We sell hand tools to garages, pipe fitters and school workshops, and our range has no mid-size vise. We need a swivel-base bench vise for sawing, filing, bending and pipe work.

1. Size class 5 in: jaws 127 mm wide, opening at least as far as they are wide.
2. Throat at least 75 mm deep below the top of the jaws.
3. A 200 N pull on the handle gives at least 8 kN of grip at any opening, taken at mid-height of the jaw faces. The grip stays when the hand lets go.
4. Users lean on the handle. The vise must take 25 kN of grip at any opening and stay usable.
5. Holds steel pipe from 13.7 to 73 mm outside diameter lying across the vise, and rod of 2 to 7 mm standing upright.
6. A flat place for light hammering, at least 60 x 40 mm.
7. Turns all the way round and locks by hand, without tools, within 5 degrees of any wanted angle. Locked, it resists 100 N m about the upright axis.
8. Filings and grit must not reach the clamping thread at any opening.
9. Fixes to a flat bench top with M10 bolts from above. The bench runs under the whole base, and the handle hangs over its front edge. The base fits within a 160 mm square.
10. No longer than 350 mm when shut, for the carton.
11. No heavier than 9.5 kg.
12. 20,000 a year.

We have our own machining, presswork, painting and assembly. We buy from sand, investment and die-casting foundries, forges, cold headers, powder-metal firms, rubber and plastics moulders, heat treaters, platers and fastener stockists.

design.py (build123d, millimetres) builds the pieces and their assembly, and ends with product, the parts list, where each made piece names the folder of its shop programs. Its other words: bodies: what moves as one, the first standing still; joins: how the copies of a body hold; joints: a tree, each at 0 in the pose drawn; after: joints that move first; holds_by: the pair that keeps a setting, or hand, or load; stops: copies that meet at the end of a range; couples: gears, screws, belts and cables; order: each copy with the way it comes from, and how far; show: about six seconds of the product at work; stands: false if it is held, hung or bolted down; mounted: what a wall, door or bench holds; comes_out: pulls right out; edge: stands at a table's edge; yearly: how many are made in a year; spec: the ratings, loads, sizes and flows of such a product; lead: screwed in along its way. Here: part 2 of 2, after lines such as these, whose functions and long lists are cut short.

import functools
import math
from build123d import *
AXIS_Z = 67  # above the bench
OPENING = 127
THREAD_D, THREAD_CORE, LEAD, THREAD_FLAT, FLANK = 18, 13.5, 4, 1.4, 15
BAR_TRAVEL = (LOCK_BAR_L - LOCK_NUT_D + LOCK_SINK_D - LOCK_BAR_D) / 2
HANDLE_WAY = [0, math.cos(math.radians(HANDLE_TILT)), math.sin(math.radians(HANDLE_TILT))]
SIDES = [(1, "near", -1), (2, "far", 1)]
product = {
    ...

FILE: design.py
    "order": [  # knobs, and insert, pipe jaw and collar screws go on with thread-locking compound; slide, thread and washer are greased
        {"put": ["Body-1"]},
        {"put": ["Guide key-1"], "from": [0, 0, -1], "travel": 30},  # a slotted mandrel in the bore lines up its tongue
        {"put": ["Nut-1"], "from": [1, 0, 0], "travel": 225},
        {"put": ["Nut pin-1"], "from": [0, 0, -1], "travel": 60},
        {"put": ["Tail cap-1"], "from": [1, 0, 0], "travel": 10},
        {"put": ["Jaw insert-1", "Pipe jaw-1"], "from": [-1, 0, 0], "travel": 20},
        {"put": ["Insert screw-1", "Insert screw-2", "Pipe jaw screw-1"], "from": [-1, 0, 0], "travel": 30},
        {"put": ["Nameplate-1"], "from": [0, -1, 0], "travel": 10},
        {"put": ["Drive rivet-1", "Drive rivet-2"], "from": [0, -1, 0], "travel": 10},
        {"group": "jaw", "steps": [
            {"put": ["Moving jaw-1"]},
            {"put": ["Slide-1"], "from": [1, 0, 0], "travel": 60},  # pressed home in a fixture that holds the keyway square to the insert's ledge
            {"put": ["Upper dowel-1"], "from": [0, 0, -1], "travel": 70},  # a sleeve in the lower hole guides it
            {"put": ["Lower dowel-1"], "from": [0, 0, -1], "travel": 20},
            {"put": ["Jaw insert-2", "Pipe jaw-2"], "from": [1, 0, 0], "travel": 20},
            {"put": ["Insert screw-3", "Insert screw-4", "Pipe jaw screw-2"], "from": [1, 0, 0], "travel": 30}]},
        {"put": ["@jaw"], "from": [-1, 0, 0], "travel": 210},
        {"group": "screw", "steps": [
            {"put": ["Lead screw-1"]},
            {"put": ["Collar-1"], "from": [0, 0, 1], "travel": 45},
            {"put": ["Thrust washer-1"], "from": [1, 0, 0], "travel": 225}]},
        {"put": ["@screw"], "from": [-1, 0, 0], "travel": 230, "lead": LEAD, "at": [0, 0, AXIS_Z]},
        {"put": ["Collar screw-1", "Collar screw-2", "Collar screw-3"], "from": [-1, 0, 0], "travel": 35},
        {"put": ["Handle-1"], "from": HANDLE_WAY, "travel": 155},
        *[{"put": [f"{piece}-{n}"], "from": [s * v for v in HANDLE_WAY], "travel": 30} for piece in ("Bumper", "Knob") for n, _, s in SIDES],
        {"put": ["Base-1"], "from": [0, 0, -1], "travel": 10},
        {"put": ["Lock pad-1", "Lock pad-2"], "from": [0, 0, -1], "travel": 30},
        {"put": ["Lock bolt-1", "Lock bolt-2"], "from": [0, 0, -1], "travel": 50},
        *[step for n, side, s in SIDES for step in (
            {"group": f"{side} lock", "steps": [{"put": [f"Lock nut-{n}"]}, {"put": [f"Lock bar-{n}"], "from": [s, 0, 0], "travel": 45}]},
            {"put": [f"@{side} lock"], "from": [0, 0, 1], "travel": 13})],  # screwed on by half-turns
    ],
    "show": [
        {"move": {"screw": 16 * 360}, "seconds": 2.5, "steady": True},
        *[{"move": {f"{side} {part}": to for _, side, _ in SIDES}, "seconds": 0.3} for part, to in (("bar", BAR_TRAVEL), ("lock", 180), ("bar", -BAR_TRAVEL), ("lock", 360))],
        {"move": {"swivel": 30}, "seconds": 0.7},
        *[{"move": {f"{side} {part}": to for _, side, _ in SIDES}, "seconds": 0.3} for part, to in (("lock", 180), ("bar", BAR_TRAVEL), ("lock", 0))],
        {"move": {"screw": 0}, "seconds": 2.5, "steady": True},
    ],
    "spec": {
        "work": [{"drive": "screw", "by": "arm", "out": "jaw", "travel": OPENING, "newtons": 8000}],  # at any opening, at a pull of 200 N; the rated force takes over 550 N
        "loads": [{"joint": "jaw", "newtons": 29400}],  # rated clamping force
        "grams": 11100,
    },
    "stands": False,
    "mounted": ["Base-1"],
    "edge": [-1, 0, 10],
}
